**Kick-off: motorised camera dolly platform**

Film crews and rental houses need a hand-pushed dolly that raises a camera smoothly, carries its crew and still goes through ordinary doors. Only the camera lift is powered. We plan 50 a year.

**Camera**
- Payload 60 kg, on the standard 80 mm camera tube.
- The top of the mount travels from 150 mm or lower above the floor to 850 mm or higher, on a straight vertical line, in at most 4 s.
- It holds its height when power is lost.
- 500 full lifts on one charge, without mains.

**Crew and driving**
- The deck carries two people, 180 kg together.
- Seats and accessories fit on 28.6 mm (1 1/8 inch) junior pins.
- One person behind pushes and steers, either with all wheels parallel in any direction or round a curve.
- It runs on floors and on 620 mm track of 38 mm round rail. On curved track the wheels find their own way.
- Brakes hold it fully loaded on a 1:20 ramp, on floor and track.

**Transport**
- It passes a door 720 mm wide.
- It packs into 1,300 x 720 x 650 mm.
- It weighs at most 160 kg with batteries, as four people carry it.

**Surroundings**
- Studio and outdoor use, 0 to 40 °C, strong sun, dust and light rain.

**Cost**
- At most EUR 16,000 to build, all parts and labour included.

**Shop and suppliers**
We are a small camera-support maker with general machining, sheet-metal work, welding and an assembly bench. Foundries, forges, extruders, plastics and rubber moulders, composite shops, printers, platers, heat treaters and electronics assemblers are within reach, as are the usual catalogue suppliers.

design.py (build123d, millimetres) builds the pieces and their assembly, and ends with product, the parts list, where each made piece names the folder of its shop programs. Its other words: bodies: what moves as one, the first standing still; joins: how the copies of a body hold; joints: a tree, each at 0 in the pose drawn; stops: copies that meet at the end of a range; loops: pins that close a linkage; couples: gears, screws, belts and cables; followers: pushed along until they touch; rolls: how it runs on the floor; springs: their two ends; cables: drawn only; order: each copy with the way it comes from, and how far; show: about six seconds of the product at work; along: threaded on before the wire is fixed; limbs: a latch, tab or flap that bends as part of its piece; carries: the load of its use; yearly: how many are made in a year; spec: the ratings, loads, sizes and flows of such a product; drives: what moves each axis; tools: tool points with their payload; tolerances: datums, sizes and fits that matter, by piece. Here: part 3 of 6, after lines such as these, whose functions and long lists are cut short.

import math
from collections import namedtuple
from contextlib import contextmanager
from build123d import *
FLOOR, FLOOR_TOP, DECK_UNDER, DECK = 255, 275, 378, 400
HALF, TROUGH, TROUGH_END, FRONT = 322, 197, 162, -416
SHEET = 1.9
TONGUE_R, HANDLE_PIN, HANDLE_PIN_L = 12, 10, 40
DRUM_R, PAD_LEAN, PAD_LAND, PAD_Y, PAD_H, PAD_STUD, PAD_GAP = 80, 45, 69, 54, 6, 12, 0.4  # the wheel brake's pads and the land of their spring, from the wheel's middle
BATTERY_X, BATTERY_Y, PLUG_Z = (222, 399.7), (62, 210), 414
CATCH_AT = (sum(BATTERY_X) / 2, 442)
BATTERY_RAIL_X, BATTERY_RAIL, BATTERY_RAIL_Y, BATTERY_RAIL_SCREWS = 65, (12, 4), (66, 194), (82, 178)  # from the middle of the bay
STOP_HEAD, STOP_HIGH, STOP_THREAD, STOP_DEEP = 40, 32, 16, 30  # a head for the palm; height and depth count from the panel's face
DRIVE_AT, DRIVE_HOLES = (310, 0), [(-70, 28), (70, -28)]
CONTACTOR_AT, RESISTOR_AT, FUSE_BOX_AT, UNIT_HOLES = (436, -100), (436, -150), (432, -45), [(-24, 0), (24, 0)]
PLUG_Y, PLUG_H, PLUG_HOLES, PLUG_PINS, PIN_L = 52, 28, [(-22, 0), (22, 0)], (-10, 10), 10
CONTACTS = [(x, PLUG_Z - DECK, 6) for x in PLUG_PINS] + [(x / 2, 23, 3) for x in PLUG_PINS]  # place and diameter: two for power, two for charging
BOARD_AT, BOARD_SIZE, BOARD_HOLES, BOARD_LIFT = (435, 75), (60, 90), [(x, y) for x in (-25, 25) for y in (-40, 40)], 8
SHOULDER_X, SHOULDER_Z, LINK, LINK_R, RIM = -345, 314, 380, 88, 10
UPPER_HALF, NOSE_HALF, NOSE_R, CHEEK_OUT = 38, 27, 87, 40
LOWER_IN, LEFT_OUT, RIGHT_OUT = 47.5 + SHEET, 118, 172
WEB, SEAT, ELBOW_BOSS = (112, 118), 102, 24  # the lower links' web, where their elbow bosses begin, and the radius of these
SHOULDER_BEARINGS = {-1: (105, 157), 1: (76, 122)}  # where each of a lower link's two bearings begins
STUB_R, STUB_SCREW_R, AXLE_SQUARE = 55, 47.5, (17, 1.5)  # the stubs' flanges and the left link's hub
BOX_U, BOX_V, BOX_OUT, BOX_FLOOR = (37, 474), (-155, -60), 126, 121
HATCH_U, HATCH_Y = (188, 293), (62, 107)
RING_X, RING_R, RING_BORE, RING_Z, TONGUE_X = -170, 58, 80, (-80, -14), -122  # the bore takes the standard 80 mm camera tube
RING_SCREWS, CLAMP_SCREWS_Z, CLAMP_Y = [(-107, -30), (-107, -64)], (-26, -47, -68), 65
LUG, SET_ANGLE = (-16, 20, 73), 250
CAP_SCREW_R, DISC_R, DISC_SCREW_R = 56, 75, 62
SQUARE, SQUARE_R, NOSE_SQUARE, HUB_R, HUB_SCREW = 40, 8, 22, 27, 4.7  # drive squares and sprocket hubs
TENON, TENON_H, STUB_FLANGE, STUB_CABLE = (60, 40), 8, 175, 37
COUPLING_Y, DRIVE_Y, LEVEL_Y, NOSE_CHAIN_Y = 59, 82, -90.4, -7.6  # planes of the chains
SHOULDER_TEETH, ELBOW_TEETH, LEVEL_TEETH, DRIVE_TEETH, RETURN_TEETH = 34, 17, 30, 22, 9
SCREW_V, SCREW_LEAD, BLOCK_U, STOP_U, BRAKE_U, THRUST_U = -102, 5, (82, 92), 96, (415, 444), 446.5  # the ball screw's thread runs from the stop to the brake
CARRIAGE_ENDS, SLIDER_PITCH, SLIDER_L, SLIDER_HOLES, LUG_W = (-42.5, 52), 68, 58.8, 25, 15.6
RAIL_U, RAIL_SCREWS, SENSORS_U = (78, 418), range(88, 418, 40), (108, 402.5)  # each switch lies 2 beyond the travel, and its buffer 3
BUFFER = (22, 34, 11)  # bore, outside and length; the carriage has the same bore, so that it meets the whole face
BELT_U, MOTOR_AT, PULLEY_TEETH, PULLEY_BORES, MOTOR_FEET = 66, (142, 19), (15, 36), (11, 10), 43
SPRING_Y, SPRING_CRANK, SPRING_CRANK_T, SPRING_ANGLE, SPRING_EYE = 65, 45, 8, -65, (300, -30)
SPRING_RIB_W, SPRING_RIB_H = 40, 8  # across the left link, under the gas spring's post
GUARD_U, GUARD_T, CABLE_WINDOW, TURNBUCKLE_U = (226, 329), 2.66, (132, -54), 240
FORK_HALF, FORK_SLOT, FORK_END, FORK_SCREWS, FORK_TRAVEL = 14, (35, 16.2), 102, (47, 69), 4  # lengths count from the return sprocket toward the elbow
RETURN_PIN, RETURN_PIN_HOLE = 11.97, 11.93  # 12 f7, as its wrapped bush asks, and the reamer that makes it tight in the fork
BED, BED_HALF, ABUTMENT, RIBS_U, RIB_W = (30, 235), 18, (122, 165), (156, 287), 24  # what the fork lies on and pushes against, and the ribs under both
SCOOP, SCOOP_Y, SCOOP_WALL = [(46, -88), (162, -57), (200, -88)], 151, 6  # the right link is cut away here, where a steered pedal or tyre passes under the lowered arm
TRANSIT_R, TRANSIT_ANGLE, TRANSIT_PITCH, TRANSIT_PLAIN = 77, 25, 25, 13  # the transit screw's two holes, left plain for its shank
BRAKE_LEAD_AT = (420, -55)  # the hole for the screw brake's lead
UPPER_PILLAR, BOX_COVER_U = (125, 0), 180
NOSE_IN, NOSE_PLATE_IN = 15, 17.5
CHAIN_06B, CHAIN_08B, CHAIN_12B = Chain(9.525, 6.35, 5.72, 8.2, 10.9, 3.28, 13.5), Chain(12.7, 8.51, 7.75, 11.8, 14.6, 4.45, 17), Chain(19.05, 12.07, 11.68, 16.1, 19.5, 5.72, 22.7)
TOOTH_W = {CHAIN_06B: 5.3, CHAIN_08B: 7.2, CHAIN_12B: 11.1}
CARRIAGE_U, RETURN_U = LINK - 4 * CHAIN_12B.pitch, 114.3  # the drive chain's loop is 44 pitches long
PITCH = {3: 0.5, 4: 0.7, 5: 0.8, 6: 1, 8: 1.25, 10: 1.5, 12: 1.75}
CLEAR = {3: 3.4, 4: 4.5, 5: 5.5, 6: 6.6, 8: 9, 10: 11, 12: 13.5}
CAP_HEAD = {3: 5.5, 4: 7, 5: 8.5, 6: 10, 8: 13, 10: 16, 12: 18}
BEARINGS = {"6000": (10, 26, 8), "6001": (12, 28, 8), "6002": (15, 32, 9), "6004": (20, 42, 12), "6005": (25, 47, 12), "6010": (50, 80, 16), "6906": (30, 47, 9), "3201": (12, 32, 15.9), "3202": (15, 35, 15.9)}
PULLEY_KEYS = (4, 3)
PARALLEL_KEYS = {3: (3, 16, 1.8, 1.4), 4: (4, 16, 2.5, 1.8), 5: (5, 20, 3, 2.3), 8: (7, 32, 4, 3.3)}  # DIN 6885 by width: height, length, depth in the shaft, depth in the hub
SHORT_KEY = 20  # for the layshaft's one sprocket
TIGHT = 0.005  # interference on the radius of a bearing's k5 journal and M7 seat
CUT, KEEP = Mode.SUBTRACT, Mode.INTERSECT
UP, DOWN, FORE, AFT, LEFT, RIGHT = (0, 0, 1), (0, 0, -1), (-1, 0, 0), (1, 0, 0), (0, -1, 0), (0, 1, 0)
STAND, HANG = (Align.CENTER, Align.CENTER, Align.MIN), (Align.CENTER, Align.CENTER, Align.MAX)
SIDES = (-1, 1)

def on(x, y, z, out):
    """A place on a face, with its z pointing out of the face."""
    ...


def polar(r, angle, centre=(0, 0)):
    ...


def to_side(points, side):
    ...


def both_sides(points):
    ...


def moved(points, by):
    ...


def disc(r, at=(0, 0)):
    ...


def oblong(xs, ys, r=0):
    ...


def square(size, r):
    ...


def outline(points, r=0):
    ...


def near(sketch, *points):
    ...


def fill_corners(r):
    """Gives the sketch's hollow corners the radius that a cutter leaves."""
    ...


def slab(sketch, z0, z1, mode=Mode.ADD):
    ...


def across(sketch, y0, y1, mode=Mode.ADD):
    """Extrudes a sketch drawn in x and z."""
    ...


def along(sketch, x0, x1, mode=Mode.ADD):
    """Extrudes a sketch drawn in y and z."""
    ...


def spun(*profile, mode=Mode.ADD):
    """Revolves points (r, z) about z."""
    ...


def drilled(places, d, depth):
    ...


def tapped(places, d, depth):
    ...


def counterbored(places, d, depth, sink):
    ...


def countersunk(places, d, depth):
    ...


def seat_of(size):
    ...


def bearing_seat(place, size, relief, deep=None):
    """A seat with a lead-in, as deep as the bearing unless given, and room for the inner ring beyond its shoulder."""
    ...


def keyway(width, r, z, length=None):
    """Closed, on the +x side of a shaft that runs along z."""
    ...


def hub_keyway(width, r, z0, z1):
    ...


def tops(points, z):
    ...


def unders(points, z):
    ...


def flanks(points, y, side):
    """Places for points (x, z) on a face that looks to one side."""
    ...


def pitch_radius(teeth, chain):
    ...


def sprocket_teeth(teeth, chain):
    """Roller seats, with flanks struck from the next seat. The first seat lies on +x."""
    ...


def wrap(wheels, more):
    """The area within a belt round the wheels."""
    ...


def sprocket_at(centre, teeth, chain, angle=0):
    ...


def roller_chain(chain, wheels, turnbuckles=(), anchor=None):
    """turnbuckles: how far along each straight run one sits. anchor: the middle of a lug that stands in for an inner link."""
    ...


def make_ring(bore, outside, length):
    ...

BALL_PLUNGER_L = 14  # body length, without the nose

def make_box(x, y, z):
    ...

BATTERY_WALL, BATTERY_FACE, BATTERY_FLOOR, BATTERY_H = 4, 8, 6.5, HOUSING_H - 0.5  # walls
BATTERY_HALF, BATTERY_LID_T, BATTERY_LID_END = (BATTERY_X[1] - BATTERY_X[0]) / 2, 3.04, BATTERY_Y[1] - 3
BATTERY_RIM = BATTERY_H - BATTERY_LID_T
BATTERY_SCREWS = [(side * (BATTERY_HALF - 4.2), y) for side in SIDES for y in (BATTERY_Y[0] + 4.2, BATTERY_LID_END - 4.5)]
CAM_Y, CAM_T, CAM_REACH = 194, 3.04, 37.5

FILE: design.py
def make_panel_part(head, high, hollow):
    """A button, socket or fuse holder with an M12 barrel."""
    with BuildPart() as part:
        spun((0, -20), (5, -20), (5, -12), (6, -12), (6, 0), (head / 2, 0), (head / 2, high - 0.8), (head / 2 - 0.8, high), (0, high))
        if hollow:
            drilled(tops([(0, 0)], high), hollow, high if hollow < 11 else 0.8)
    return part.part


def make_stop_button():
    """Its mushroom head is struck with the palm"""
    r, thread_r = STOP_HEAD / 2, STOP_THREAD / 2
    with BuildPart() as part:
        spun((0, -STOP_DEEP), (thread_r - 1, -STOP_DEEP), (thread_r - 1, -12), (thread_r, -12), (thread_r, 0), (12, 0), (12, STOP_HIGH - 16), (r, STOP_HIGH - 14), (r, STOP_HIGH - 6), (r - 4, STOP_HIGH - 1), (0, STOP_HIGH))
    return part.part


def make_battery_case():
    """About its catch, on the right side; the left one is the same, turned round. Its grooves run on the rails, so it enters straight, and only this way up."""
    half, (wide, high) = BATTERY_HALF, BATTERY_RAIL
    with BuildPart() as part:
        slab(oblong((-half, half), BATTERY_Y, 3), 0, BATTERY_H)
        slab(oblong((-half, half), (BATTERY_Y[0], BATTERY_LID_END)), BATTERY_RIM, BATTERY_H, CUT)
        slab(oblong((BATTERY_WALL - half, half - BATTERY_WALL), (BATTERY_Y[0] + BATTERY_WALL, BATTERY_Y[1] - BATTERY_FACE), 10), BATTERY_FLOOR, BATTERY_H, CUT)
        for x in (-BATTERY_RAIL_X, BATTERY_RAIL_X):
            slab(oblong((x - wide / 2 - 0.2, x + wide / 2 + 0.2), (0, BATTERY_RAIL_Y[1] + 3), wide / 2), 0, high + 0.5, CUT)
        across(oblong((-20, 20), (PLUG_Z - DECK - 7, 100), 7), BATTERY_Y[0], BATTERY_Y[0] + BATTERY_WALL, CUT)  # for the contacts
        drilled([on(0, BATTERY_Y[1], CATCH_AT[1] - DECK, RIGHT)], 19.5, BATTERY_FACE)
        tapped(tops(BATTERY_SCREWS, BATTERY_RIM), 3, 7)
    return part.part


def make_battery_lid():
    """The catch's cam comes up through its slot"""
    with BuildPart() as part:
        with BuildSketch():
            add(oblong((-BATTERY_HALF, BATTERY_HALF), (BATTERY_Y[0], BATTERY_LID_END - 0.2), 3))
            add(oblong((-28, 28), (CAM_Y - 2, CAM_Y + CAM_T + 2), 2), mode=CUT)
        extrude(amount=BATTERY_LID_T)
        countersunk(tops(BATTERY_SCREWS, BATTERY_LID_T), 3, BATTERY_LID_T)
    return part.part


def make_battery_rail():
    """Its round end leads the case in"""
    wide, high = BATTERY_RAIL
    with BuildPart() as part:
        slab(oblong((-wide / 2, wide / 2), BATTERY_RAIL_Y, wide / 2 - 0.01), 0, high)
        countersunk(tops([(0, y) for y in BATTERY_RAIL_SCREWS], high), 4, high)
    return part.part


def make_battery_bar():
    return make_box(BATTERY_X[1] - BATTERY_X[0] - 10, 6.35, 6.35)


def make_battery_pack():
    """Its contacts are sleeves, sunk behind funnels"""
    face, top = BATTERY_Y[0], BATTERY_RIM - 0.5
    with BuildPart() as part:
        slab(oblong((-82, 82), (face + BATTERY_WALL, CAM_Y - 6), 10), BATTERY_FLOOR, top)
        across(oblong((-19.8, 19.8), (PLUG_Z - DECK - 6.8, top), 7), face, face + BATTERY_WALL)
        for x, z, d in CONTACTS:
            drilled(flanks([(x, z)], face, -1), d + 0.06, PIN_L + 2)
            with Locations(on(x, face, z, LEFT)):
                Cone(d / 2, d / 2 + 1.5, 2.5, align=HANG, mode=CUT)
    return part.part


def make_battery_socket():
    """The bay's half of the connector, with pointed pins"""
    face = BATTERY_Y[0] - PLUG_Y
    with BuildPart() as part:
        Box(54, 2 * face, 4, align=STAND)
        Box(34, 2 * face, PLUG_H, align=STAND)
        for x, z, d in CONTACTS:
            across(disc(d / 2, (x, z)), face, face + PIN_L - 2)
            with Locations(on(x, face + PIN_L - 2, z, RIGHT)):
                Cone(d / 2, d / 2 - 1, 2, align=STAND)
        drilled(tops(PLUG_HOLES, 4), CLEAR[4], 4)
    return part.part


def make_catch_barrel():
    with BuildPart() as part:
        spun((6, -BATTERY_FACE - 4), (9.5, -BATTERY_FACE - 4), (9.5, 0), (15, 0), (15, 1), (14, 2), (6, 2))
    return part.part


def make_catch_knob():
    seat = CAM_Y + CAM_T - BATTERY_Y[1]
    with BuildPart() as part:
        spun((0, seat), (5.97, seat), (5.97, 2.05), (12, 2.05), (12, 4), (0, 4))
        slab(oblong((-7, 7), (-15, 15), 6.9), 4, 16)
        fillet(part.faces().sort_by(Axis.Z)[-1].edges(), 3)
        slab(square(8, 1), seat - CAM_T + 0.2, seat)
        drilled(unders([(0, 0)], seat - CAM_T + 0.2), 4, 10)
    return part.part


def make_catch_cam():
    with BuildPart() as part:
        with BuildSketch():
            add(oblong((-8, 8), (-8, CAM_REACH), 7.9))
            add(square(8.2, 0.5), mode=CUT)
        extrude(amount=CAM_T)
    return part.part


def flanged_unit(base, body, holes):
    with BuildPart() as part:
        Box(*base, 4, align=STAND)
        Box(*body, align=STAND)
        drilled(tops(holes, 4), CLEAR[4], 4)
    return part.part


def make_servo_drive():
    return flanged_unit((150, 80), (130, 76, 36), DRIVE_HOLES)


def make_contactor():
    return flanged_unit((58, 36), (38, 36, 46), UNIT_HOLES)


def make_braking_resistor():
    return flanged_unit((58, 28), (38, 22, 16), UNIT_HOLES)


def make_fuse_box():
    return flanged_unit((58, 28), (38, 24, 20), UNIT_HOLES)


def make_control_board():
    with BuildPart() as part:
        slab(oblong(*[(-size / 2, size / 2) for size in BOARD_SIZE], 3), 0, 1.6)
        drilled(tops(BOARD_HOLES, 1.6), 3.2, 1.6)
    return part.part


# ---------------------------------------------------------------- Arm, about the shoulder

SHOULDER, ELBOW = (0, 0), (LINK, 0)
INSIDE_R, RIM_MIDDLE = LINK_R - RIM, LINK_R - RIM / 2
RIM_SCREWS, END_SCREWS = both_sides([(u, RIM_MIDDLE) for u in (55, 184, 313)]), both_sides([polar(RIM_MIDDLE, 116)])
UPPER_SCREWS, WEB_SCREWS = both_sides([(u, RIM_MIDDLE) for u in (80, 184, 313)]) + [UPPER_PILLAR], [polar(62, a) for a in (145, 180, 215)]

BACK_SCREWS = {-1: [(5, -106), (349, -106)], 1: [(21, 106), (5, 163), (136, 163), (349, 163)]}  # in the lower links' backs, by u and y
OUTER_SCREWS, LEFT_SCREWS = RIM_SCREWS + [polar(RIM_MIDDLE, a, ELBOW) for a in (-70, 0, 70)], RIM_SCREWS + END_SCREWS
RIGHT_OUTER_SCREWS = [(u, v) for u, v in OUTER_SCREWS if v > 0 or u > SCOOP[-1][0]]
HUB_SCREWS = [polar(RIM_MIDDLE, a, ELBOW) for a in (-20, 35, 90)]
BOX_SCREWS = [(u, BOX_V[0] + RIM / 2) for u in (60, 190, 320, 450)]
RIGHT_SCREWS = [(u, v) for u, v in LEFT_SCREWS if v > 0 or u < 0] + BOX_SCREWS
BOX_COVER_SCREWS = BOX_SCREWS[1:] + [(BOX_U[1] - RIM / 2, BOX_V[1] - 12)]
CAP_SCREWS = [polar(CAP_SCREW_R, 45 + 90 * k, ELBOW) for k in range(4)]
STUB_SCREWS, STUB_SCREW_Y = [polar(STUB_SCREW_R, 60 * k) for k in range(6)], -SEAT - 4.5
LOCK_AT = polar(TRANSIT_R, TRANSIT_ANGLE)
PARK_AT = (LOCK_AT[0] + TRANSIT_PITCH, LOCK_AT[1])
NOSE_SCREWS = [polar(RIM_MIDDLE, 90 + 45 * k) for k in range(5)]
DISC_SCREWS = [polar(DISC_SCREW_R, 90 + 120 * k) for k in range(3)]
HATCH_SCREWS = [(u, -y) for u in (HATCH_U[0] + 6, HATCH_U[1] - 6) for y in (HATCH_Y[0] + 6, HATCH_Y[1] - 6)]
THRUST_SCREWS = [(DRIVE_Y + a * 21, SCREW_V + b * 21) for a in SIDES for b in SIDES]
BLOCK_SCREWS = [(sum(BLOCK_U) / 2, v) for v in (-113, -96)]
MOTOR_SCREWS = [polar(35, 45 + 90 * k, MOTOR_AT) for k in range(4)]
MOTOR_WINDOW = (BELT_U - 15, 265), (MOTOR_AT[1] - 35, MOTOR_AT[1] + 35)
FOOT_SCREWS = [(sum(BLOCK_U) / 2, MOTOR_AT[1] + s * MOTOR_FEET) for s in SIDES]
BLOCK_HOLES = [(a * SLIDER_HOLES / 2, b * SLIDER_HOLES / 2) for a in SIDES for b in SIDES]
SLIDER_SCREWS, SLIDER_FLOOR = [p for s in SIDES for p in moved(BLOCK_HOLES, (s * SLIDER_PITCH / 2, 0))], 4.5
BRAKE_SCREWS = [polar(23, a) for a in (70, 110, 250, 290)]
BEARING_END = THRUST_U + BEARINGS["3202"][2]
NUT_SCREWS = (-23.5, 23.5)
DRIVE_R = pitch_radius(DRIVE_TEETH, CHAIN_12B)
RETURN_AT = (RETURN_U, pitch_radius(RETURN_TEETH, CHAIN_12B) - DRIVE_R)
FORK_ANGLE = math.degrees(math.atan2(-RETURN_AT[1], LINK - RETURN_U))
FORK, BED_Y = Pos(*RETURN_AT) * Rot(0, 0, FORK_ANGLE), DRIVE_Y + FORK_HALF
BED_SCREWS = [polar(s, FORK_ANGLE, RETURN_AT) for s in FORK_SCREWS]
SHOULDER_W, CRANK_Y = BEARINGS["6010"][2], SPRING_Y + 8 + SPRING_CRANK_T
RAIL_V, CARRIAGE_V = BOX_V[0] + RIM, (BOX_V[0] + RIM + 16, -76.5)
SPRING_PIN = polar(SPRING_CRANK, SPRING_ANGLE)
SLEEVE = (1, SEAT - 2.1)
PULLEY_R = [teeth * 5 / 2 / math.pi - 0.57 for teeth in PULLEY_TEETH]  # HTD 5M
PULLEY_SCREW_Z = (-13.5, 0)


def link_shape(r):
    return wrap([(SHOULDER, r), (ELBOW, r)], 0)


def right_link_shape(less=0):
    """The link with the ball screw's box under it."""
    r, (u0, u1), (v0, v1) = LINK_R - less, (BOX_U[0] + less, BOX_U[1] - less), (BOX_V[0] + less, BOX_V[1] - 0.8 * less)
    with BuildSketch() as sketch:
        add(link_shape(r))
        add(oblong((u0, u1), (v0, v1)))
        fillet(near(sketch, (u0, v0), (u1, v0), (u1, v1)), 8.2)
        fill_corners(9.9)
    return sketch.sketch


def scooped(r, wall=0):
    """A link's outline of radius r, less the scoop and the wall that is left over it."""
    (u0, v0), (u1, v1), (u2, v2) = SCOOP
    with BuildSketch() as scoop:
        Polygon((2 * u0 - u1, 2 * v0 - v1), (2 * u2 - u1, 2 * v2 - v1), (u1, v1), align=None)
        fillet(near(scoop, (u1, v1)), 10)
        if wall:
            offset(amount=wall)
    with BuildSketch() as sketch:
        add(link_shape(r))
        add(scoop.sketch, mode=CUT)
        if wall:
            offset(amount=-9.9)
            offset(amount=9.9)
    return sketch.sketch


def nose_room(more=0):
    """Where the upper link is narrowed for the nose's cheeks to swing."""
    with BuildSketch() as sketch:
        Circle(LINK_R + 2 + more)
        Polygon((0, 0), (0, -110), (40 + more, -110), (61 + 1.3 * more, -66), align=None)
    return sketch.sketch


def elbow_boss(side, broached=True):
    """The axle's squares make both lower links turn as one."""
    across(disc(ELBOW_BOSS, ELBOW), side * SEAT, side * WEB[0])
    if broached:
        across(Pos(*ELBOW) * square(*AXLE_SQUARE), side * SEAT, side * WEB[1], CUT)


def fork_bed():
    """A beam from the fork to the elbow, and two ribs across the link, take the pull of both runs of the drive chain"""
    with BuildSketch() as bed:
        add(FORK * oblong(BED, (-BED_HALF, BED_HALF)))
        for u in RIBS_U:
            add(oblong((u - RIB_W / 2, u + RIB_W / 2), (CARRIAGE_V[1] + 2.5, INSIDE_R)))
        add(oblong((RIBS_U[0] - 40, RIBS_U[1] + 40), (INSIDE_R, LINK_R)))
        fill_corners(9.9)
    across(bed.sketch, BED_Y, WEB[0])
    with BuildSketch() as to_the_boss:
        add(FORK * oblong((BED[1], math.dist(RETURN_AT, ELBOW)), (-BED_HALF, BED_HALF)))
        add(disc(ELBOW_BOSS, ELBOW))
        fill_corners(9.9)
    across(to_the_boss.sketch, SEAT, WEB[0])
    across(FORK * oblong(ABUTMENT, (-BED_HALF, BED_HALF)), DRIVE_Y - 12, BED_Y)
    tapped(flanks(BED_SCREWS, BED_Y, -1), 8, WEB[1] - BED_Y)


def back_threads(side):
    places = tops(BACK_SCREWS[side], LINK_R)
    drilled(places, 4, RIM)
    with Locations(*places):
        Cone(2, 4.48, 2.48, align=HANG, mode=CUT)


def make_left_link():
    with BuildPart() as part:
        across(link_shape(LINK_R), -LEFT_OUT, -LOWER_IN)
        across(link_shape(INSIDE_R), -WEB[0], -LOWER_IN, CUT)
        with BuildSketch() as boss:
            add(disc(STUB_R + 1))
            add(wrap([(SHOULDER, 10), (PARK_AT, 10), (LOCK_AT, 10)], 0))
            fill_corners(9.9)
        across(boss.sketch, -WEB[0], 2 - SEAT)
        across(wrap([(LOCK_AT, 10), (PARK_AT, 10)], 0), 2 - SEAT, -CRANK_Y - 2)
        bearing_seat(on(0, -WEB[1], 0, LEFT), "6010", WEB[1] - SEAT, WEB[1] - SHOULDER_BEARINGS[-1][0])  # the bearing stands proud and centres the hub
        counterbored(flanks(STUB_SCREWS, 2 - SEAT, 1), 6, WEB[1] - SEAT + 2, 2 - SEAT - STUB_SCREW_Y)
        elbow_boss(-1)
        back_threads(-1)
        with BuildSketch() as rib:  # leads the moment of the gas spring's post into both rims
            add(oblong([SPRING_EYE[0] + s * SPRING_RIB_W / 2 for s in SIDES], (-INSIDE_R, INSIDE_R)))
            for side in SIDES:
                add(oblong([SPRING_EYE[0] + s * SPRING_RIB_W for s in SIDES], (side * INSIDE_R, side * LINK_R)))
            fill_corners(9.9)
        across(rib.sketch, -WEB[0], SPRING_RIB_H - WEB[0])
        across(disc(12, SPRING_EYE), -WEB[0], -SPRING_Y - 6)
        tapped(flanks([SPRING_EYE], -SPRING_Y - 6, 1), 8, 15)
        for d, depth in ((10, LEFT_OUT - CRANK_Y), (CLEAR[10], TRANSIT_PLAIN)):
            drilled(flanks([LOCK_AT, PARK_AT], -LEFT_OUT, -1), d, depth)
        drilled([on(LINK + LINK_R, OUTER_SCREW_Y, 0, AFT)], 9, RIM + 1)  # reaches the outer level sprocket's set screw
        slab(oblong(HATCH_U, (-HATCH_Y[1], -HATCH_Y[0]), 5), LINK_R - SHEET, LINK_R, CUT)
        slab(oblong((HATCH_U[0] + 12, HATCH_U[1] - 12), (4 - HATCH_Y[1], -4 - HATCH_Y[0]), 7), INSIDE_R, LINK_R, CUT)  # reaches a turnbuckle of the chain
        drilled(tops(HATCH_SCREWS, LINK_R - SHEET), 4, RIM - SHEET)
        tapped(flanks(OUTER_SCREWS + END_SCREWS, -LEFT_OUT, -1) + flanks(LEFT_SCREWS + HUB_SCREWS, -LOWER_IN, 1), 4, 10)
        drilled(flanks(CAP_SCREWS + WEB_SCREWS, -LEFT_OUT, -1), 4, WEB[1] - WEB[0])
    return part.part


def make_right_link(broached=True):
    inner, outer = SHOULDER_BEARINGS[1]
    with BuildPart() as part:
        across(right_link_shape(), LOWER_IN, BOX_OUT)
        across(link_shape(LINK_R), BOX_OUT, SCOOP_Y)
        across(scooped(LINK_R), SCOOP_Y, RIGHT_OUT)
        across(right_link_shape(less=RIM), LOWER_IN, WEB[0], CUT)
        across(scooped(INSIDE_R, SCOOP_WALL), WEB[1], RIGHT_OUT, CUT)
        with BuildSketch() as deeper:
            add(oblong((BOX_U[0] + RIM, BOX_U[1] - RIM), (RAIL_V, -86)))
            add(oblong((BELT_U - 4, CABLE_WINDOW[0]), (-100, CABLE_WINDOW[1])))
            fillet(near(deeper, (BOX_U[0], RAIL_V), (BOX_U[1], RAIL_V), (BOX_U[1], -86), CABLE_WINDOW, (BOX_U[0], -86)), 8.2)
        across(deeper.sketch, WEB[0], BOX_FLOOR, CUT)
        across(oblong((BELT_U - 15, BELT_U + 15), (-96, 10), 8.2), WEB[0], BOX_FLOOR + 2, CUT)
        across(oblong((BELT_U - 15, BELT_U + 15), (-82, 10), 8.2), WEB[0], BOX_OUT, CUT)
        fork_bed()
        across(oblong(*MOTOR_WINDOW, 8.2), WEB[0] - 1, WEB[1], CUT)
        across(disc(48), inner, outer + SHOULDER_W)
        for place in (on(0, inner, 0, LEFT), on(0, outer + SHOULDER_W, 0, RIGHT)):
            bearing_seat(place, "6010", outer - inner - SHOULDER_W)
        elbow_boss(1, broached)
        back_threads(1)
        for at in CAP_SCREWS:
            across(disc(7, at), WEB[1], RIGHT_OUT)
        drilled(flanks([BRAKE_LEAD_AT], WEB[1], 1), 8, WEB[1] - WEB[0])
        tapped(flanks(RIGHT_OUTER_SCREWS + END_SCREWS + CAP_SCREWS, RIGHT_OUT, 1) + flanks(RIGHT_SCREWS + HUB_SCREWS, LOWER_IN, -1) + flanks(BOX_COVER_SCREWS, BOX_OUT, 1), 4, 12)
        drilled(flanks(FOOT_SCREWS, WEB[0], -1), 7, WEB[1] - WEB[0])  # the motor slides 1 each way, to tension the belt
        countersunk(flanks(BLOCK_SCREWS, BOX_OUT, 1), 5, BOX_OUT - BOX_FLOOR)
        drilled(flanks([(u, SCREW_V) for u in SENSORS_U], BOX_OUT, 1), 3, BOX_OUT - BOX_FLOOR)
        countersunk(unders([(u, DRIVE_Y) for u in RAIL_SCREWS], BOX_V[0]), 4, RIM)
        countersunk(tops([(u, DRIVE_Y) for u in GUARD_U], LINK_R), 3, RIM)
        drilled([on(BOX_U[1], DRIVE_Y, SCREW_V, AFT)], 44, RIM)
        drilled([on(BOX_U[1], y, v, AFT) for y, v in THRUST_SCREWS], CLEAR[5], RIM + 1)
    return part.part


def make_upper_link():
    """About the nose's pivot. It opens to the left."""
    wall = UPPER_HALF - 6
    with BuildPart() as part:
        across(link_shape(LINK_R), -UPPER_HALF, UPPER_HALF)
        across(nose_room(), NOSE_HALF, UPPER_HALF, CUT)
        across(nose_room(), -UPPER_HALF, -NOSE_PLATE_IN, CUT)
        across(link_shape(INSIDE_R), -UPPER_HALF, NOSE_IN, CUT)
        across(oblong((98, 330), (-INSIDE_R, INSIDE_R), 8.2), NOSE_IN, wall, CUT)
        with BuildSketch() as round_the_hub:
            add(link_shape(INSIDE_R))
            add(oblong((300, 500), (-100, 100)), mode=KEEP)
        across(round_the_hub.sketch, NOSE_IN, wall, CUT)
        across(disc(34, ELBOW), SLEEVE[0] + 0.05, wall)
        across(disc(7, UPPER_PILLAR), -UPPER_HALF, wall)
        across(Pos(*ELBOW) * square(SQUARE, SQUARE_R), 0, UPPER_HALF, CUT)
        bearing_seat(on(0, NOSE_IN, 0, LEFT), "6906", 3)
        tapped([p for side in SIDES for p in flanks(UPPER_SCREWS + HUB_SCREWS, side * UPPER_HALF, side)] + flanks(NOSE_SCREWS, -NOSE_PLATE_IN, -1), 4, 12)
    return part.part


def make_nose_plate():
    """Closes the narrowed end of the upper link, and is thinner round its boss for the chain's pins"""
    thick = NOSE_HALF - NOSE_IN
    with BuildPart() as part:
        slab(disc(LINK_R), NOSE_PLATE_IN - NOSE_IN, thick)
        slab(disc(45), 0, thick)
        bearing_seat(on(0, 0, 0, DOWN), "6906", 3)
        countersunk(tops(NOSE_SCREWS, thick), 4, thick)
    return part.part


def cover(shape, screws, *openings):
    with BuildPart() as part:
        with BuildSketch():
            add(shape)
            with Locations(*screws):
                Circle(CLEAR[4] / 2, mode=CUT)
            for opening in openings:
                add(opening, mode=CUT)
        extrude(amount=SHEET)
    return part.part


def ring_room(centre, low=-100):
    """A ring of its own stays round each hub, so that the cover comes off an arm that is in one piece"""
    with BuildSketch() as sketch:
        add(disc(LINK_R + 0.3, centre))
        add(oblong((LINK - 25, LINK + 100) if centre == ELBOW else (-100, 25), (low, 100)))
    return sketch.sketch


def make_left_outer_cover():
    return cover(link_shape(LINK_R), OUTER_SCREWS + END_SCREWS + WEB_SCREWS + CAP_SCREWS, disc(STUB_R + 0.3), disc(17, ELBOW), disc(CLEAR[10] / 2, LOCK_AT), disc(CLEAR[10] / 2, PARK_AT))


def make_left_inner_cover():
    return cover(link_shape(LINK_R), LEFT_SCREWS, ring_room(ELBOW))


def make_right_outer_cover():
    return cover(scooped(LINK_R), RIGHT_OUTER_SCREWS + CAP_SCREWS, ring_room(SHOULDER), disc(17, ELBOW))


def make_right_inner_cover():
    return cover(right_link_shape(), RIGHT_SCREWS, ring_room(ELBOW, BOX_V[1] - 3))


def make_box_cover():
    return cover(right_link_shape(), BOX_COVER_SCREWS, link_shape(LINK_R + 0.3), oblong((0, BOX_COVER_U), (BOX_V[0], 0)), oblong((LINK, BOX_U[1]), (BOX_V[1], 0)))


def make_upper_cover():
    return cover(link_shape(LINK_R), UPPER_SCREWS, nose_room(0.5), oblong((-100, 30), (-100, 100)), ring_room(ELBOW))


def make_outer_ring_cover():
    return cover(disc(LINK_R), END_SCREWS, disc(52))


def make_inner_ring_cover():
    return cover(disc(LINK_R, ELBOW), HUB_SCREWS, disc(71, ELBOW))


def make_upper_ring_cover():
    return cover(disc(LINK_R, ELBOW), HUB_SCREWS, disc(HUB_R + 1, ELBOW))


def make_hatch():
    return cover(oblong((HATCH_U[0] + 0.3, HATCH_U[1] - 0.3), (0.3 - HATCH_Y[1], -0.3 - HATCH_Y[0]), 5), HATCH_SCREWS)


def make_nose_disc():
    return cover(disc(DISC_R), DISC_SCREWS)


def make_elbow_cap():
    with BuildPart() as part:
        spun((32, 0), (62.5, 0), (62.5, 4), (61.5, 5), (50, 5), (38, 15), (0, 15), (0, 12), (32, 12))
        countersunk(tops(moved(CAP_SCREWS, (-LINK, 0)), 5), 4, 5)
    return part.part


def square_on(size, r, z0, z1, play=0.04):
    """Mills a drive square on a turned shaft."""
    with BuildSketch() as flats:
        Circle(size)
        add(square(size - play, r), mode=CUT)
    slab(flats.sketch, z0, z1, CUT)


def stub(side, square_end):
    """z counts outward from the middle of the dolly."""
    end, face, (inner, outer) = COUPLING_Y - 5, TROUGH - 0.05, SHOULDER_BEARINGS[side]
    collar = outer + SHOULDER_W
    with BuildPart() as part:
        spun((0, end), (24.98, end), (24.98, inner), (25 + TIGHT, inner), (25 + TIGHT, collar), (29, collar), (29, STUB_FLANGE), (STUB_R, STUB_FLANGE), (STUB_R, face + TENON_H), (0, face + TENON_H))
        square_on(SQUARE, SQUARE_R, end, square_end)
        with BuildSketch() as round_the_tenon:
            Circle(STUB_R + 1)
            SlotOverall(*TENON, mode=CUT)
        slab(round_the_tenon.sketch, face, face + TENON_H, CUT)
        tapped(tops([(0, 0)], face + TENON_H), 12, 27)
        if side > 0:
            slab(oblong((STUB_CABLE - 6, 80), (-5.5, 5.5), 5), STUB_FLANGE, face, CUT)  # takes the cables, but no finger
    return part.part


def make_shoulder_stub():
    return stub(-1, SEAT)


def make_drive_stub():
    return stub(1, DRIVE_SQUARE_END)


def make_shoulder_hub():
    """Carries the left link's outer bearing."""
    inner, outer = (y + SHOULDER_W for y in SHOULDER_BEARINGS[-1])
    with BuildPart() as part:
        slab(disc(STUB_R), LEFT_OUT, outer)
        chamfer(part.edges().group_by(Axis.Z)[-1], 1)
        bearing_seat(on(0, 0, outer, UP), "6010", outer - LEFT_OUT)
        drilled(unders([(0, 0)], LEFT_OUT), BEARINGS["6010"][1] + 0.02, inner - LEFT_OUT + 0.2)
        tapped(unders(STUB_SCREWS, LEFT_OUT), 6, 16)
    return part.part


def make_elbow_axle():
    end = WEB[1] - 0.5
    half = [(0, end), (12, end), (12, SEAT), (12.5, SEAT - 0.5)]
    with BuildPart() as part:
        spun(*half, *to_side(half, -1)[::-1])
        for side in SIDES:
            square_on(*AXLE_SQUARE, side * SEAT, side * end)
        tapped([on(0, 0, end, UP), on(0, 0, -end, DOWN)], 10, 20)
    return part.part


def make_elbow_sleeve():
    """One carries the upper link, the other the levelling sprockets"""
    (a, b), seat = SLEEVE, 15.975
    with BuildPart() as part:
        spun((16.5, a), (30, a), (30, a + 3), (24.98, a + 3), (24.98, b), (16.5, b), (seat, b - 0.5), (seat, b - 20.5), (13.5, b - 20.5), (13.5, a + 20.5), (seat, a + 20.5), (seat, a + 0.5))
        square_on(SQUARE, SQUARE_R, a + 3, b)
    return part.part


def arm_sprocket(name, teeth, chain):
    """The teeth lie about z = 0. A set screw bears on the square"""
    half, hub = TOOTH_W[chain] / 2, SPROCKET_HUBS[name]
    with BuildPart() as part:
        slab(sprocket_teeth(teeth, chain), -half, half)
        slab(disc(HUB_R), half, half + hub)
        slab(square(SQUARE, SQUARE_R), -half, half + hub, CUT)
        drilled([on(HUB_R, 0, half + hub - HUB_SCREW, AFT)], 5, 12)
    return part.part


SPROCKET_HUBS = {"Shoulder sprocket": 10, "Level sprocket": 8, "Outer level sprocket": 16, "Elbow sprocket": COUPLING_Y - TOOTH_W[CHAIN_08B] / 2 - UPPER_HALF,
                 "Drive sprocket": DRIVE_Y - COUPLING_Y - (TOOTH_W[CHAIN_08B] + TOOTH_W[CHAIN_12B]) / 2}
DRIVE_SQUARE_END = COUPLING_Y + TOOTH_W[CHAIN_08B] / 2 + SPROCKET_HUBS["Shoulder sprocket"]
OUTER_SCREW_Y = LEVEL_Y + TOOTH_W[CHAIN_08B] / 2 + SPROCKET_HUBS["Outer level sprocket"] - HUB_SCREW


def make_shoulder_sprocket():
    return arm_sprocket("Shoulder sprocket", SHOULDER_TEETH, CHAIN_08B)


def make_level_sprocket():
    return arm_sprocket("Level sprocket", LEVEL_TEETH, CHAIN_08B)


def make_outer_level_sprocket():
    return arm_sprocket("Outer level sprocket", LEVEL_TEETH, CHAIN_08B)


def make_elbow_sprocket():
    return arm_sprocket("Elbow sprocket", ELBOW_TEETH, CHAIN_08B)


def make_drive_sprocket():
    return arm_sprocket("Drive sprocket", DRIVE_TEETH, CHAIN_12B)


def make_return_sprocket():
    half = TOOTH_W[CHAIN_12B] / 2
    with BuildPart() as part:
        slab(sprocket_teeth(RETURN_TEETH, CHAIN_12B), -half, half)
        Cylinder(11, 15.8)
        Hole(7)
    return part.part


def make_return_fork():
    """Holds the return sprocket's pin at both ends. The jack bolt in its tail tensions the drive chain, and two screws then clamp it to the link"""
    half, (deep, wide) = FORK_HALF, FORK_SLOT
    with BuildPart() as part:
        with BuildSketch():
            Circle(half)
            add(oblong((0, FORK_END), (-half, half)))
        extrude(amount=half, both=True)
        across(oblong((-2 * half, deep), (-wide / 2, wide / 2), 5), -half, half, CUT)
        drilled(tops([(0, 0)], half), RETURN_PIN_HOLE, 2 * half)
        with BuildSketch() as slots:
            with Locations(*[(s, 0) for s in FORK_SCREWS]):
                SlotCenterToCenter(2 * FORK_TRAVEL, CLEAR[8])
        slab(slots.sketch, -half, half, CUT)
        with BuildSketch() as recess:  # one for both heads
            SlotCenterPoint((sum(FORK_SCREWS) / 2, 0), (FORK_SCREWS[1] + FORK_TRAVEL, 0), CAP_HEAD[8] + 1)
        slab(recess.sketch, half - 8.5, half, CUT)
        tapped([on(FORK_END, 0, 0, AFT)], 10, 18)
    return part.part


RETURN_ANGLE = (-90 - 360 / RETURN_TEETH * ((RETURN_U - CARRIAGE_U) / CHAIN_12B.pitch - 0.5)) % (360 / RETURN_TEETH)


def make_coupling_chain():
    return roller_chain(CHAIN_08B, [sprocket_at(SHOULDER, SHOULDER_TEETH, CHAIN_08B), sprocket_at(ELBOW, ELBOW_TEETH, CHAIN_08B)], (LINK / 2, LINK / 2))


def make_level_chain():
    return roller_chain(CHAIN_08B, [sprocket_at(SHOULDER, LEVEL_TEETH, CHAIN_08B), sprocket_at(ELBOW, LEVEL_TEETH, CHAIN_08B)], (TURNBUCKLE_U, LINK - TURNBUCKLE_U))


def make_drive_chain():
    wheels = [sprocket_at(RETURN_AT, RETURN_TEETH, CHAIN_12B, RETURN_ANGLE), sprocket_at(ELBOW, DRIVE_TEETH, CHAIN_12B)]
    return roller_chain(CHAIN_12B, wheels, anchor=(CARRIAGE_U, -DRIVE_R))


def make_chain_guard():
    """Keeps the drive chain from jumping a tooth"""
    with BuildPart() as part:
        slab(oblong((GUARD_U[0] - 10, LINK), (-10, 10), 3), 0, GUARD_T)
        drilled(tops([(u, 0) for u in GUARD_U], GUARD_T), 3, GUARD_T)
    return part.part


def make_spring_crank():
    """Its tail takes the transit screw"""
    t = SPRING_CRANK_T
    with BuildPart() as part:
        with BuildSketch() as arms:
            add(wrap([(SHOULDER, 33), (SPRING_PIN, 9.5)], 0))
            add(wrap([(SHOULDER, 11), (LOCK_AT, 11)], 0))
            fill_corners(6.7)
        slab(arms.sketch, -t, 0)
        slab(disc(8, SPRING_PIN), -t - 2, -t)
        slab(square(SQUARE, SQUARE_R), -t, 0, CUT)
        drilled(tops([SPRING_PIN], 0), 8, t + 2)
        drilled(tops([LOCK_AT], 0), 10.5, t)
        drilled([on(0, 33, -t / 2, RIGHT)], 5, 17)
    return part.part


def gas_spring_eye():
    across(wrap([((0, 0), 10), ((0, 28), 4)], 0), -5.9, 5.9)
    drilled([on(0, 6, 0, RIGHT)], 10.1, 12)


def make_gas_spring_tube():
    with BuildPart() as part:
        gas_spring_eye()
        spun((0, 30), (12, 30), (14, 32), (14, 203), (7.03, 203), (7.03, 50), (0, 50))
    return part.part


def make_gas_spring_rod():
    with BuildPart() as part:
        gas_spring_eye()
        slab(disc(7), 30, 185)
    return part.part


def make_carriage(bored=True):
    """About the ball screw. The drive chain's two ends are pinned to its lug"""
    (low, high), (start, end) = (v - SCREW_V for v in CARRIAGE_V), CARRIAGE_ENDS
    pitch, line, r = CHAIN_12B.pitch, -DRIVE_R - SCREW_V, 6
    holes = [(s * pitch / 2, line) for s in SIDES]
    with BuildPart() as part:
        with BuildSketch() as body:
            add(oblong(CARRIAGE_ENDS, (low, high)))
            add(oblong((-end, start), (low, low + SLIDER_FLOOR)))
        across(body.sketch, -29, 29)
        with BuildSketch() as lug:
            add(oblong((-pitch / 2 - r - 6, pitch / 2 + r + 6), (high - 5, high)))
            add(oblong((-pitch / 2 - r, pitch / 2 + r), (high - 5, line)))
            add(wrap([(at, r) for at in holes], 0))
            fillet(near(lug, (-pitch / 2 - r, high), (pitch / 2 + r, high)), 5)
            add(disc(6.7, (0, line + 9)), mode=CUT)
        across(lug.sketch, -LUG_W / 2, LUG_W / 2)
        drilled(flanks(holes, LUG_W / 2, 1), 5.8, LUG_W)
        drilled(tops(SLIDER_SCREWS, high), CLEAR[3], high - low)
        drilled(tops(SLIDER_SCREWS, high), 7.5, high - low - SLIDER_FLOOR)
        tapped([on(end, y, 0, AFT) for y in NUT_SCREWS], 6, 14)
        if bored:
            drilled([on(end, 0, 0, AFT)], 36, 42)
            drilled([on(end, 0, 0, AFT)], BUFFER[0], end - start)
    return part.part


def make_rail():
    with BuildPart() as part:
        along(outline([(-7.5, 0), (7.5, 0), (7.5, 6), (6.5, 7), (7.5, 8), (7.5, 10), (-7.5, 10), (-7.5, 8), (-6.5, 7), (-7.5, 6)]), *RAIL_U)
        drilled(unders([(u, 0) for u in RAIL_SCREWS], 0), 4, 7.5)
    return part.part


def make_rail_block():
    with BuildPart() as part:
        along(outline([(-16, 4), (-7.53, 4), (-7.53, 6), (-6.53, 7), (-7.53, 8), (-7.53, 10.03), (7.53, 10.03), (7.53, 8), (6.53, 7), (7.53, 6), (7.53, 4), (16, 4), (16, 16), (-16, 16)]), -SLIDER_L / 2, SLIDER_L / 2)
        drilled(tops(BLOCK_HOLES, 16), 3, 4)
    return part.part


def make_ball_screw():
    """z counts from the shoulder; sold with its ends machined."""
    seat, end = PULLEY_BORES[1] / 2, BEARING_END - 0.4
    with BuildPart() as part:
        spun((0, BELT_U - 10), (seat, BELT_U - 10), (seat, BELT_U + 10), (6, BELT_U + 10), (6, STOP_U), (10, STOP_U), (10, BRAKE_U[0]), (7.5, BRAKE_U[0]), (7.5, end), (0, end))
        keyway(PULLEY_KEYS[1], seat, BELT_U)
        keyway(5, 7.5, sum(BRAKE_U) / 2)
        drilled(tops([(0, 0)], end), 8, 18)
    return part.part


def make_lock_nut():
    with BuildPart() as part:
        add(make_ring(12, 22, 4))
        with PolarLocations(11, 4):
            Box(4, 3, 4, align=STAND, mode=CUT)
    return part.part


def make_brake_magnet():
    """Holds the ball screw itself whenever it has no current, so that no load hangs on the belt; z counts from the shoulder"""
    with BuildPart() as part:
        spun((12, BRAKE_U[0] + 5.3), (28, BRAKE_U[0] + 5.3), (28, BRAKE_U[1]), (12, BRAKE_U[1]))
        drilled(tops(BRAKE_SCREWS, BRAKE_U[1]), 3, 6)
    return part.part


def make_brake_hub():
    with BuildPart() as part:
        spun((7.5, BRAKE_U[0]), (27.5, BRAKE_U[0]), (27.5, BRAKE_U[0] + 5), (11, BRAKE_U[0] + 5), (11, THRUST_U - 1), (10.5, THRUST_U), (7.5, THRUST_U))
        hub_keyway(5, 7.5, BRAKE_U[0], THRUST_U)
    return part.part


def make_ball_nut():
    with BuildPart() as part:
        with BuildSketch():
            Circle(29)
            Rectangle(44, 58, mode=KEEP)
        extrude(amount=10)
        Cylinder(17.98, 41, align=HANG)
        Hole(10.03)
        drilled(tops([(0, y) for y in NUT_SCREWS], 10), CLEAR[6], 10)
    return part.part


def make_thrust_housing():
    """Holds the ball screw's thrust bearing between its lip and the cap, and carries the brake; z counts from the shoulder"""
    start, end = BRAKE_U[1], BOX_U[1] - RIM
    with BuildPart() as part:
        slab(oblong((-26, 26), (-28, 28), 3), start, end)
        bearing_seat(on(0, 0, end, UP), "3202", end - start)
        drilled(tops([(0, 0)], end), seat_of("3202"), end - THRUST_U)
        tapped(tops(moved(THRUST_SCREWS, (-DRIVE_Y, -SCREW_V)), end), 5, 13)
        counterbored(tops(BRAKE_SCREWS, end), 3, end - start, 5)
    return part.part


def make_thrust_cap():
    """z runs out of the box. Its spigot centres the thrust housing and bears on the bearing's outer ring"""
    inner, nose = BEARING_END - BOX_U[1], BEARINGS["3202"][1] / 2 - 0.05
    with BuildPart() as part:
        slab(square(56, 5), 0, 5)
        spun((14.5, inner), (nose, inner), (nose, 0.3 - RIM), (21.4, 0.3 - RIM), (21.95, 0.8 - RIM), (21.95, 0), (22, 5), (22, 8), (19, 11), (0, 11), (0, 2), (14.5, 2))
        drilled(tops([(0, 0)], 2), 29, 2)
        drilled(tops(moved(THRUST_SCREWS, (-DRIVE_Y, -SCREW_V)), 5), CLEAR[5], 5)
    return part.part


def make_bearing_block():
    with BuildPart() as part:
        along(oblong((DRIVE_Y - 19, BOX_FLOOR), (-120.5, -83), 2), *BLOCK_U)
        bearing_seat(on(BLOCK_U[1], DRIVE_Y, SCREW_V, AFT), "6001", 2)
        tapped(flanks(BLOCK_SCREWS, BOX_FLOOR, 1), 5, 13)
    return part.part


def make_motor_plate():
    y, v = MOTOR_AT
    with BuildPart() as part:
        with BuildSketch() as face:
            add(oblong((y - 29.5, y + 29.5), (v - 30, v + 30)))
            add(oblong((WEB[1], y + 29.5), (v - MOTOR_FEET - 7, v + MOTOR_FEET + 7)))
            fillet(near(face, (WEB[1], v - 30), (WEB[1], v + 30)), 3.5)
        along(face.sketch, *BLOCK_U)
        drilled([on(BLOCK_U[1], y, v, AFT)], 50, 10)
        counterbored([on(BLOCK_U[0], *at, FORE) for at in MOTOR_SCREWS], 4, 10, 4.5)
        tapped(flanks(FOOT_SCREWS, WEB[1], -1), 5, 12)
    return part.part


def make_servo_motor():
    """A 60 mm frame, with its brake and encoder; the shaft points to +z."""
    with BuildPart() as part:
        slab(square(59.6, 4), -140, 0)
        slab(square(54, 12), -168, -140)
        slab(disc(24.98), 0, 3)
        drilled(tops([(0, 0)], 3), PULLEY_BORES[0] + 0.06, 23)
        drilled(tops([(0, 0)], -20), 34.6, 90)
        drilled(tops(moved(MOTOR_SCREWS, (-MOTOR_AT[0], -MOTOR_AT[1])), 0), 4, 10)
    return part.part


def make_servo_rotor():
    r, pulley = PULLEY_BORES[0] / 2, BLOCK_U[1] - BELT_U
    with BuildPart() as part:
        spun((0, -109.9), (17, -109.9), (17, -20.1), (r, -20.1), (r, pulley + 10), (0, pulley + 10))
        keyway(PULLEY_KEYS[0], r, pulley)
    return part.part


def make_pulley(k):
    """0: the motor's, with flanges and a hub for its set screw; 1: the ball screw's."""
    r = PULLEY_R[k]
    with BuildPart() as part:
        with BuildSketch():
            Circle(r)
            with PolarLocations(r - 0.6, PULLEY_TEETH[k], 180 / PULLEY_TEETH[k]):
                Circle(1.5, mode=CUT)
        extrude(amount=10, both=True)
        if k == 0:
            for end in SIDES:
                slab(disc(r + 2.5), end * 8.5, end * 10)
            slab(disc(10.5), -10, 2 * PULLEY_SCREW_Z[k] + 10)
        Hole(PULLEY_BORES[k] / 2)
        hub_keyway(PULLEY_KEYS[k], PULLEY_BORES[k] / 2, -20, 10)
        drilled([on(0, r, PULLEY_SCREW_Z[k], RIGHT)], 4, r)
    return part.part


def make_timing_belt():
    wheels = [(MOTOR_AT, PULLEY_R[0]), ((DRIVE_Y, SCREW_V), PULLEY_R[1])]
    with BuildPart() as part:
        with BuildSketch():
            add(wrap(wheels, 1.75))
            add(wrap(wheels, 0), mode=CUT)
        extrude(amount=7.5, both=True)
    return part.part


def make_limit_switch():
    with BuildPart() as part:
        Box(16, 28, BOX_FLOOR - WEB[0], align=STAND)
        counterbored(tops([(0, 0)], BOX_FLOOR - WEB[0]), 3, 9, 3.5)
    return part.part


def make_nose_shaft():
    half = [(0, UPPER_HALF - 0.2), (14.5, UPPER_HALF - 0.2), (14.5, NOSE_HALF + 1), (15 + TIGHT, NOSE_HALF + 0.5), (15 + TIGHT, NOSE_IN), (17.5, NOSE_IN), (17.5, 14), (24.98, 14)]
    with BuildPart() as part:
        spun(*half, *to_side(half, -1)[::-1])
        square_on(SQUARE, SQUARE_R, -14, 14)
        for end in SIDES:
            square_on(NOSE_SQUARE, 4, end * (NOSE_HALF + 1), end * UPPER_HALF)
    return part.part


def nose_cheek(side):
    with BuildPart() as part:
        with BuildSketch() as side_view:
            Circle(NOSE_R)
            add(oblong((TONGUE_X, 0), RING_Z))
            fill_corners(8)
            add(square(NOSE_SQUARE, 4), mode=CUT)
        across(side_view.sketch, side * (NOSE_HALF + 1), side * CHEEK_OUT)
        across(disc(DISC_R + 0.3), side * UPPER_HALF, side * CHEEK_OUT, CUT)
        drilled(flanks(DISC_SCREWS, side * UPPER_HALF, side), 4, UPPER_HALF - NOSE_HALF - 1)
        countersunk(flanks(RING_SCREWS, side * CHEEK_OUT, side), 8, CHEEK_OUT - NOSE_HALF - 1)
    return part.part


def make_nose_cheek_left():
    return nose_cheek(-1)


def make_nose_cheek_right():
    return nose_cheek(1)


def make_nose_ring():
    """About the camera tube. Three screws draw the slit shut, and the tip of a fourth bears on the tube."""
    tongue, tail = TONGUE_X - RING_X, -LINK_R - 4 - RING_X
    with BuildPart() as part:
        with BuildSketch() as plan:
            Circle(RING_R)
            add(oblong((0, tongue), (-CHEEK_OUT, CHEEK_OUT)))
            add(oblong(LUG[:2], (0, LUG[2])))
            add(oblong((tongue, tail), (-RING_R, RING_R)), mode=CUT)
            fill_corners(6.7)
        slab(plan.sketch, *RING_Z)
        slab(oblong((tongue, tail), (-NOSE_HALF - 1, NOSE_HALF + 1)), *RING_Z)
        drilled(tops([(0, 0)], RING_Z[1]), RING_BORE, RING_Z[1] - RING_Z[0])
        with Locations((0, 0, RING_Z[1])):
            Cone(RING_BORE / 2, RING_BORE / 2 + 1.5, 1.5, align=HANG, mode=CUT)
        counterbored([on(LUG[1] + 10, CLAMP_Y, z, AFT) for z in CLAMP_SCREWS_Z], 6, LUG[1] + 10, 16)
        drilled([on(0, CLAMP_Y, z, AFT) for z in CLAMP_SCREWS_Z], 6, -LUG[0])
        slab(oblong((-1, 1), (0, LUG[2])), *RING_Z, CUT)
        locating = [Rot(0, 0, SET_ANGLE) * on(RING_R, 0, sum(RING_Z) / 2, AFT)]
        drilled(locating, 10, RING_R - 30)
        drilled(locating, 22, 7)
        tapped([p for side in SIDES for p in flanks(moved(RING_SCREWS, (-RING_X, 0)), side * (NOSE_HALF + 1), side)], 8, 20)
    return part.part


# ---------------------------------------------------------------- Pieces and their materials

ALU, HARD_ALU, SHEET_ALU, C45, ALLOY, STAINLESS, ACETAL = "aluminium 6061-T6", "aluminium 7075-T6", "aluminium 5052-H32", "steel C45", "alloy steel 42CrMo4", "stainless steel 303", "acetal (POM)"
BRIGHT, BLACK, CARBON, BLUE, OXIDE = "aluminium", "#34353c anodised aluminium", "#45464c anodised aluminium", "#1f7fb8 anodised aluminium", "blackened steel"
PIECES = {}


def made(material, finish, *names):
    PIECES.update({name: {"folder": name.lower().replace(" ", "_"), "material": material, "finish": finish} for name in names})


def bought(name, what, material=None, finish=None, **more):
    PIECES[name] = {"bought": what, **({"material": material} if material else {}), **({"finish": finish} if finish else {}), **more}


def thread(male, d, start, end, pitch=None):
    return {"male": male, "d": d, "pitch": pitch or PITCH[d], "from": list(start), "to": list(end)}


made(SHEET_ALU, BRIGHT, "Chain guard")
made(ALU, BRIGHT, "Deck left", "Deck right", "Deck rear", "Floor left", "Floor right", "Floor rear", "Housing lid", "Panel post", "Selector post", "Gate post", "Column foot", "Column collar", "Shift yoke",
     "Speed dial", "Bearing block", "Thrust housing", "Motor plate", "Socket block", "Key sleeve")

made(ALU, BLACK, "Side wall left", "Side wall right", "Cross wall", "Front block left", "Front block right", "Rear block left", "Rear block right", "Bar holder", "Bogie", "Brake lever", "Wheel hub", "End cap", "Column tube", "Head",
     "Head cover", "Grip bar", "Housing post", "Switch panel", "Battery case", "Left link", "Right link", "Upper link", "Nose plate", "Shoulder hub", "Elbow cap", "Thrust cap", "Nose cheek left",
     "Nose cheek right", "Nose ring")
made(ALU, BLUE, "Handle", "Brake pedal", "Release button", "Battery bar")
made(HARD_ALU, BLACK, "Shoulder stub", "Drive stub", "Spring crank", "Carriage", "Lock bar")
made(HARD_ALU, BRIGHT, "Crank", "Tensioner", "Shift rod", "Push rod", "Rod claw", "Return fork")
made(SHEET_ALU, CARBON, "Side panel", "Stern panel", "Housing front", "Housing corner", "Left outer cover", "Left inner cover", "Right outer cover", "Right inner cover", "Upper cover", "Nose disc",
     "Outer ring cover", "Inner ring cover", "Upper ring cover", "Box cover")
made(SHEET_ALU, BLACK, "Hatch", "Roller guard", "Catch cam", "Battery lid", "Belly cover")
made(STAINLESS, "stainless steel", "Socket", "Corner socket", "Leg", "Selector", "Wheel axle")
made(C45, OXIDE, "Dog collar", "Kingpin sprocket", "Layshaft", "Steering gear", "Shift gear", "Idler gear", "Steering sprocket", "Elbow sleeve", "Shoulder sprocket", "Level sprocket", "Outer level sprocket", "Elbow sprocket",
     "Drive sprocket", "Return sprocket", "Nose shaft")
made("stainless spring steel 301", "stainless steel", "Brake leaf", "Pad spring")
made(ALLOY, OXIDE, "Steering shaft")
made(ALLOY, "steel", "Elbow axle")
made(ALLOY, "nickel-plated steel", "Kingpin")
made(ACETAL, "#cfd3d2 plastic", "Track roller", "Battery rail")
made("rubber", "#c4c2b6 rubber", "Tyre")
made("rubber", "#3e3f45 rubber", "Deck mat", "Lid mat")
made("resin", "#34353c plastic", "Handset face", "Handset back")
made("FR4", "green plastic", "Control board", "Handset board")

bought("Handle pin", "hardened dowel pin with an M6 thread inside, 10 x 40, ISO 8735", "steel", threads=[thread(False, 6, (0, 0, HANDLE_PIN_L), (0, 0, HANDLE_PIN_L - 12))])
bought("Handle washer", "ISO7089 M6")
bought("Pivot screw 10x12", "shoulder screw 10 x 12, M8, ISO 7379, 12.9", "steel", threads=[thread(True, 8, (0, 0, 0), (0, 0, -13))])
bought("Return pin", "hardened and ground pin 12 f7 x 28", "steel")
bought("Jack bolt", "ISO4017 M10x25")
bought("Jack nut", "ISO4035 M10")
for name, length in (("Drive stub spacer", 30), ("Shoulder stub spacer", 36)):
    bought(name, f"spacer sleeve 50.2 x 58 x {length}", "steel")
bought("Pivot screw 12x25", "shoulder screw 12 x 25, M10, ISO 7379, 12.9", "steel", threads=[thread(True, 10, (0, 0, 0), (0, 0, -16))])
bought("Wheel spacer", "spacer sleeve 15.2 x 19 x 18", "steel")
bought("Roller spacer", "spacer sleeve 12.2 x 16 x 15", "steel")
bought("Brake pad", "domed rubber buffer 16 x 6 with a steel stud M5 x 12, 80 Shore A", "rubber", "black rubber", grams=5, threads=[thread(True, 5, (0, 0, 0), (0, 0, -PAD_STUD))])
bought("Pad nut", "ISO4035 M5")
bought("Brake toe", "domed rubber buffer 16 x 5 with a steel stud M4 x 6, 80 Shore A", "rubber", "black rubber", grams=3, threads=[thread(True, 4, (0, 0, 0), (0, 0, -6))])
bought("Toe nut", "ISO4032 M4")
bought("Grommet", "rubber grommet for a 30 mm hole, 30 x 24, 2 mm panel", "rubber", "black rubber", grams=4.22, flexible=True)
for width, (high, length, *_) in PARALLEL_KEYS.items():
    bought(f"Parallel key {width}x{high}", f"parallel key DIN6885 A {width} x {high} x {length}, steel C45", "steel C45", "bright steel")
bought("Short key 8x7", f"parallel key DIN6885 A 8 x 7 x {SHORT_KEY}, steel C45", "steel C45", "bright steel")
bought("Wave washer M8", "DIN137 M8")
bought("Selector shim", "shim ring DIN 988 10 x 16 x 0.5", "steel")
PLUNGER = "ball plunger M6 x 14, slot, steel, 7 to 14 N"
bought("Plunger body", PLUNGER, "steel", grams=2.36, threads=[thread(True, 6, (0, 0, -BALL_PLUNGER_L), (0, 0, 0))])
bought("Plunger ball", PLUNGER, "steel", grams=0.175)
bought("E-clip", "DIN6799 9")
bought("Kingpin circlip", "shaft circlip DIN 471 20 x 1.2, groove 19 x 1.3", "spring steel")
bought("Bearing circlip", "bore circlip DIN 472 42 x 1.75, groove 44.5 x 1.85", "spring steel", grams=5.434)
bought("Shim", "shim ring DIN 988 12 x 18 x 1", "steel")
bought("Sprocket bush", "sintered bronze bush 14 x 16 x 40", "bronze")
bought("Idler bush", "wrapped bush 12 x 14 x 20", "bronze")
bought("Return bush", "wrapped bush 12 x 14 x 15", "bronze")
bought("Lid bush", "wrapped bush 25 x 28 x 10", "bronze")
bought("Thrust washer", "bronze thrust washer 25.2 x 56 x 2", "bronze")
bought("Axle washer", "large washer ISO 7093 M10, 10.5 x 30 x 2.5", "steel")
bought("Idler spacer", "spacer sleeve 10.2 x 15 x 4", "steel")
bought("Long idler spacer", "spacer sleeve 10.2 x 15 x 20", "steel")
for name, grams in (("Idler sprocket", 39), ("Idler ring", 6)):
    bought(name, "idler sprocket 06B-1, 13 teeth, with a sealed ball bearing, bore 10", "steel", OXIDE, grams=grams)
bought("Motor washer", "large washer ISO 7093 M5, 5.3 x 15 x 1.2", "steel")
bought("Stop washer", "large washer ISO 7093 M12, 13 x 37 x 3", "steel")
bought("End washer", "thick washer DIN 7349 M8, 8.4 x 21 x 4", "steel")
bought("Nut spacer", "spacer sleeve 12.2 x 16 x 3", "steel")
bought("Lock nut", "slotted lock nut M12 x 1, KM1, self-locking", "steel", threads=[thread(False, 12, (0, 0, 0), (0, 0, 4), 1)])
bought("Cam washer", "large washer ISO 7093 M4, 4.3 x 12 x 1", "steel")
bought("Buffer", "polyurethane buffer ring 22 x 34 x 11, 90 Shore A", "rubber", "black rubber")
bought("Grip", "ribbed rubber handlebar grip for a 24 mm bar, 34 x 127", "rubber", "#34353c rubber")
bought("Release spring", "compression spring 0.8 x 11 x 29, 5 active coils, 6 N at 21 long", "spring steel", grams=1)
bought("Grip bush", "wrapped bush 30 x 34 x 10, lined with PTFE", "bronze")
bought("Shift spring", "compression spring 1 x 11 x 45, 8 active coils, 35 N at 17.5 long", "spring steel", grams=2)
bought("Clamp knob", "knurled thumb screw M6 x 32, aluminium", "aluminium", BLUE, threads=[thread(True, 6, (0, 0, 0), (0, 0, -32))])
bought("Rear chain", "roller chain 06B-1, 92 links", "steel", OXIDE, grams=360)
bought("Front chain", "roller chain 06B-1, 356 links", "steel", OXIDE, grams=1400)
bought("Coupling chain", "roller chain 08B-1, 76 links and two M8 turnbuckles, 1087 long", "steel", OXIDE, grams=780)
bought("Level chain", "roller chain 08B-1, 80 links and two M8 turnbuckles, 1141 long", "steel", OXIDE, grams=810)
bought("Drive chain", "roller chain 12B-1, 41 links and two connecting links", "steel", OXIDE, grams=950)
bought("Timing belt", "timing belt HTD 5M, 15 wide, endless, 400 long, 80 teeth", "rubber", "black rubber", flexible=True)
for k, name in enumerate(("Motor pulley", "Screw pulley")):
    bought(name, f"timing pulley HTD 5M, {PULLEY_TEETH[k]} teeth, 15 mm belt, bore {PULLEY_BORES[k]} with keyway", "steel",
           threads=[thread(False, 4, (0, (10.5, PULLEY_R[1])[k], PULLEY_SCREW_Z[k]), (0, PULLEY_BORES[k] / 2, PULLEY_SCREW_Z[k]))])
bought("Needle cup", "drawn cup needle bearing HK2520, 25 x 32 x 20", "case-hardened sheet steel", "bright steel", grams=18.15)
bought("Needles", "drawn cup needle bearing HK2520, 25 x 32 x 20", "bearing steel 100Cr6 needles in a steel cage", "bright steel", grams=14.85)
for name, grams in (("Gas spring tube", 244), ("Gas spring rod", 238)):
    bought(name, "gas spring with eyes 14/28, stroke 100, length 338, 1500 N", "steel", OXIDE if "tube" in name else "chrome", grams=grams)
GUIDE, BALL_SCREW, SERVO = "profile rail and long carriage miniature 15, static rating 9.1 kN, rail tapped from below", "ball screw and nut 20 x 5", "servo motor 48 V 600 W, 1.9 N m, 3000 rpm, keyed 11 mm shaft, with 24 V brake and multi-turn encoder"
bought("Rail", GUIDE, "steel", grams=360, threads=[thread(False, 4, (u, 0, 0), (u, 0, 7.5)) for u in RAIL_SCREWS])
bought("Rail block", GUIDE, "steel", grams=92, threads=[thread(False, 3, (u, y, 16), (u, y, 12)) for u, y in BLOCK_HOLES])
bought("Ball screw", BALL_SCREW, "steel", grams=840, threads=[thread(True, 12, (0, 0, BELT_U + 10), (0, 0, BLOCK_U[0]), 1), thread(False, 8, (0, 0, BEARING_END - 0.4), (0, 0, BEARING_END - 18.4))])
bought("Ball nut", BALL_SCREW, "steel", grams=338)
bought("Servo motor", SERVO, "aluminium", "black paint", grams=1650, threads=[thread(False, 4, (x, y, 0), (x, y, -10)) for x, y in moved(MOTOR_SCREWS, (-MOTOR_AT[0], -MOTOR_AT[1]))])
bought("Servo rotor", SERVO, "steel", grams=550)
SCREW_BRAKE = "permanent-magnet holding brake 5 N m, 24 V 12 W, 56 mm, on without current, keyed 15 mm hub"
bought("Brake magnet", SCREW_BRAKE, "steel", grams=300, threads=[thread(False, 3, (x, y, BRAKE_U[1]), (x, y, BRAKE_U[1] - 6)) for x, y in BRAKE_SCREWS])
bought("Brake hub", SCREW_BRAKE, "steel", grams=125)
bought("Limit switch", "inductive proximity switch 16 x 28 x 9, range 2 mm on all metals (factor 1), 24 V, PNP, normally closed", "PA6", "#e0b020 plastic", grams=20)
bought("Servo drive", "four-quadrant servo drive 48 V, 15 A, 20 A peak, with safe torque off, limit switch inputs and a brake output 24 V 1.5 A", "aluminium", "black paint", grams=450)
bought("Contactor", "contactor 48 V 50 A, coil 24 V 2 W", "PA6", "black plastic", grams=120)
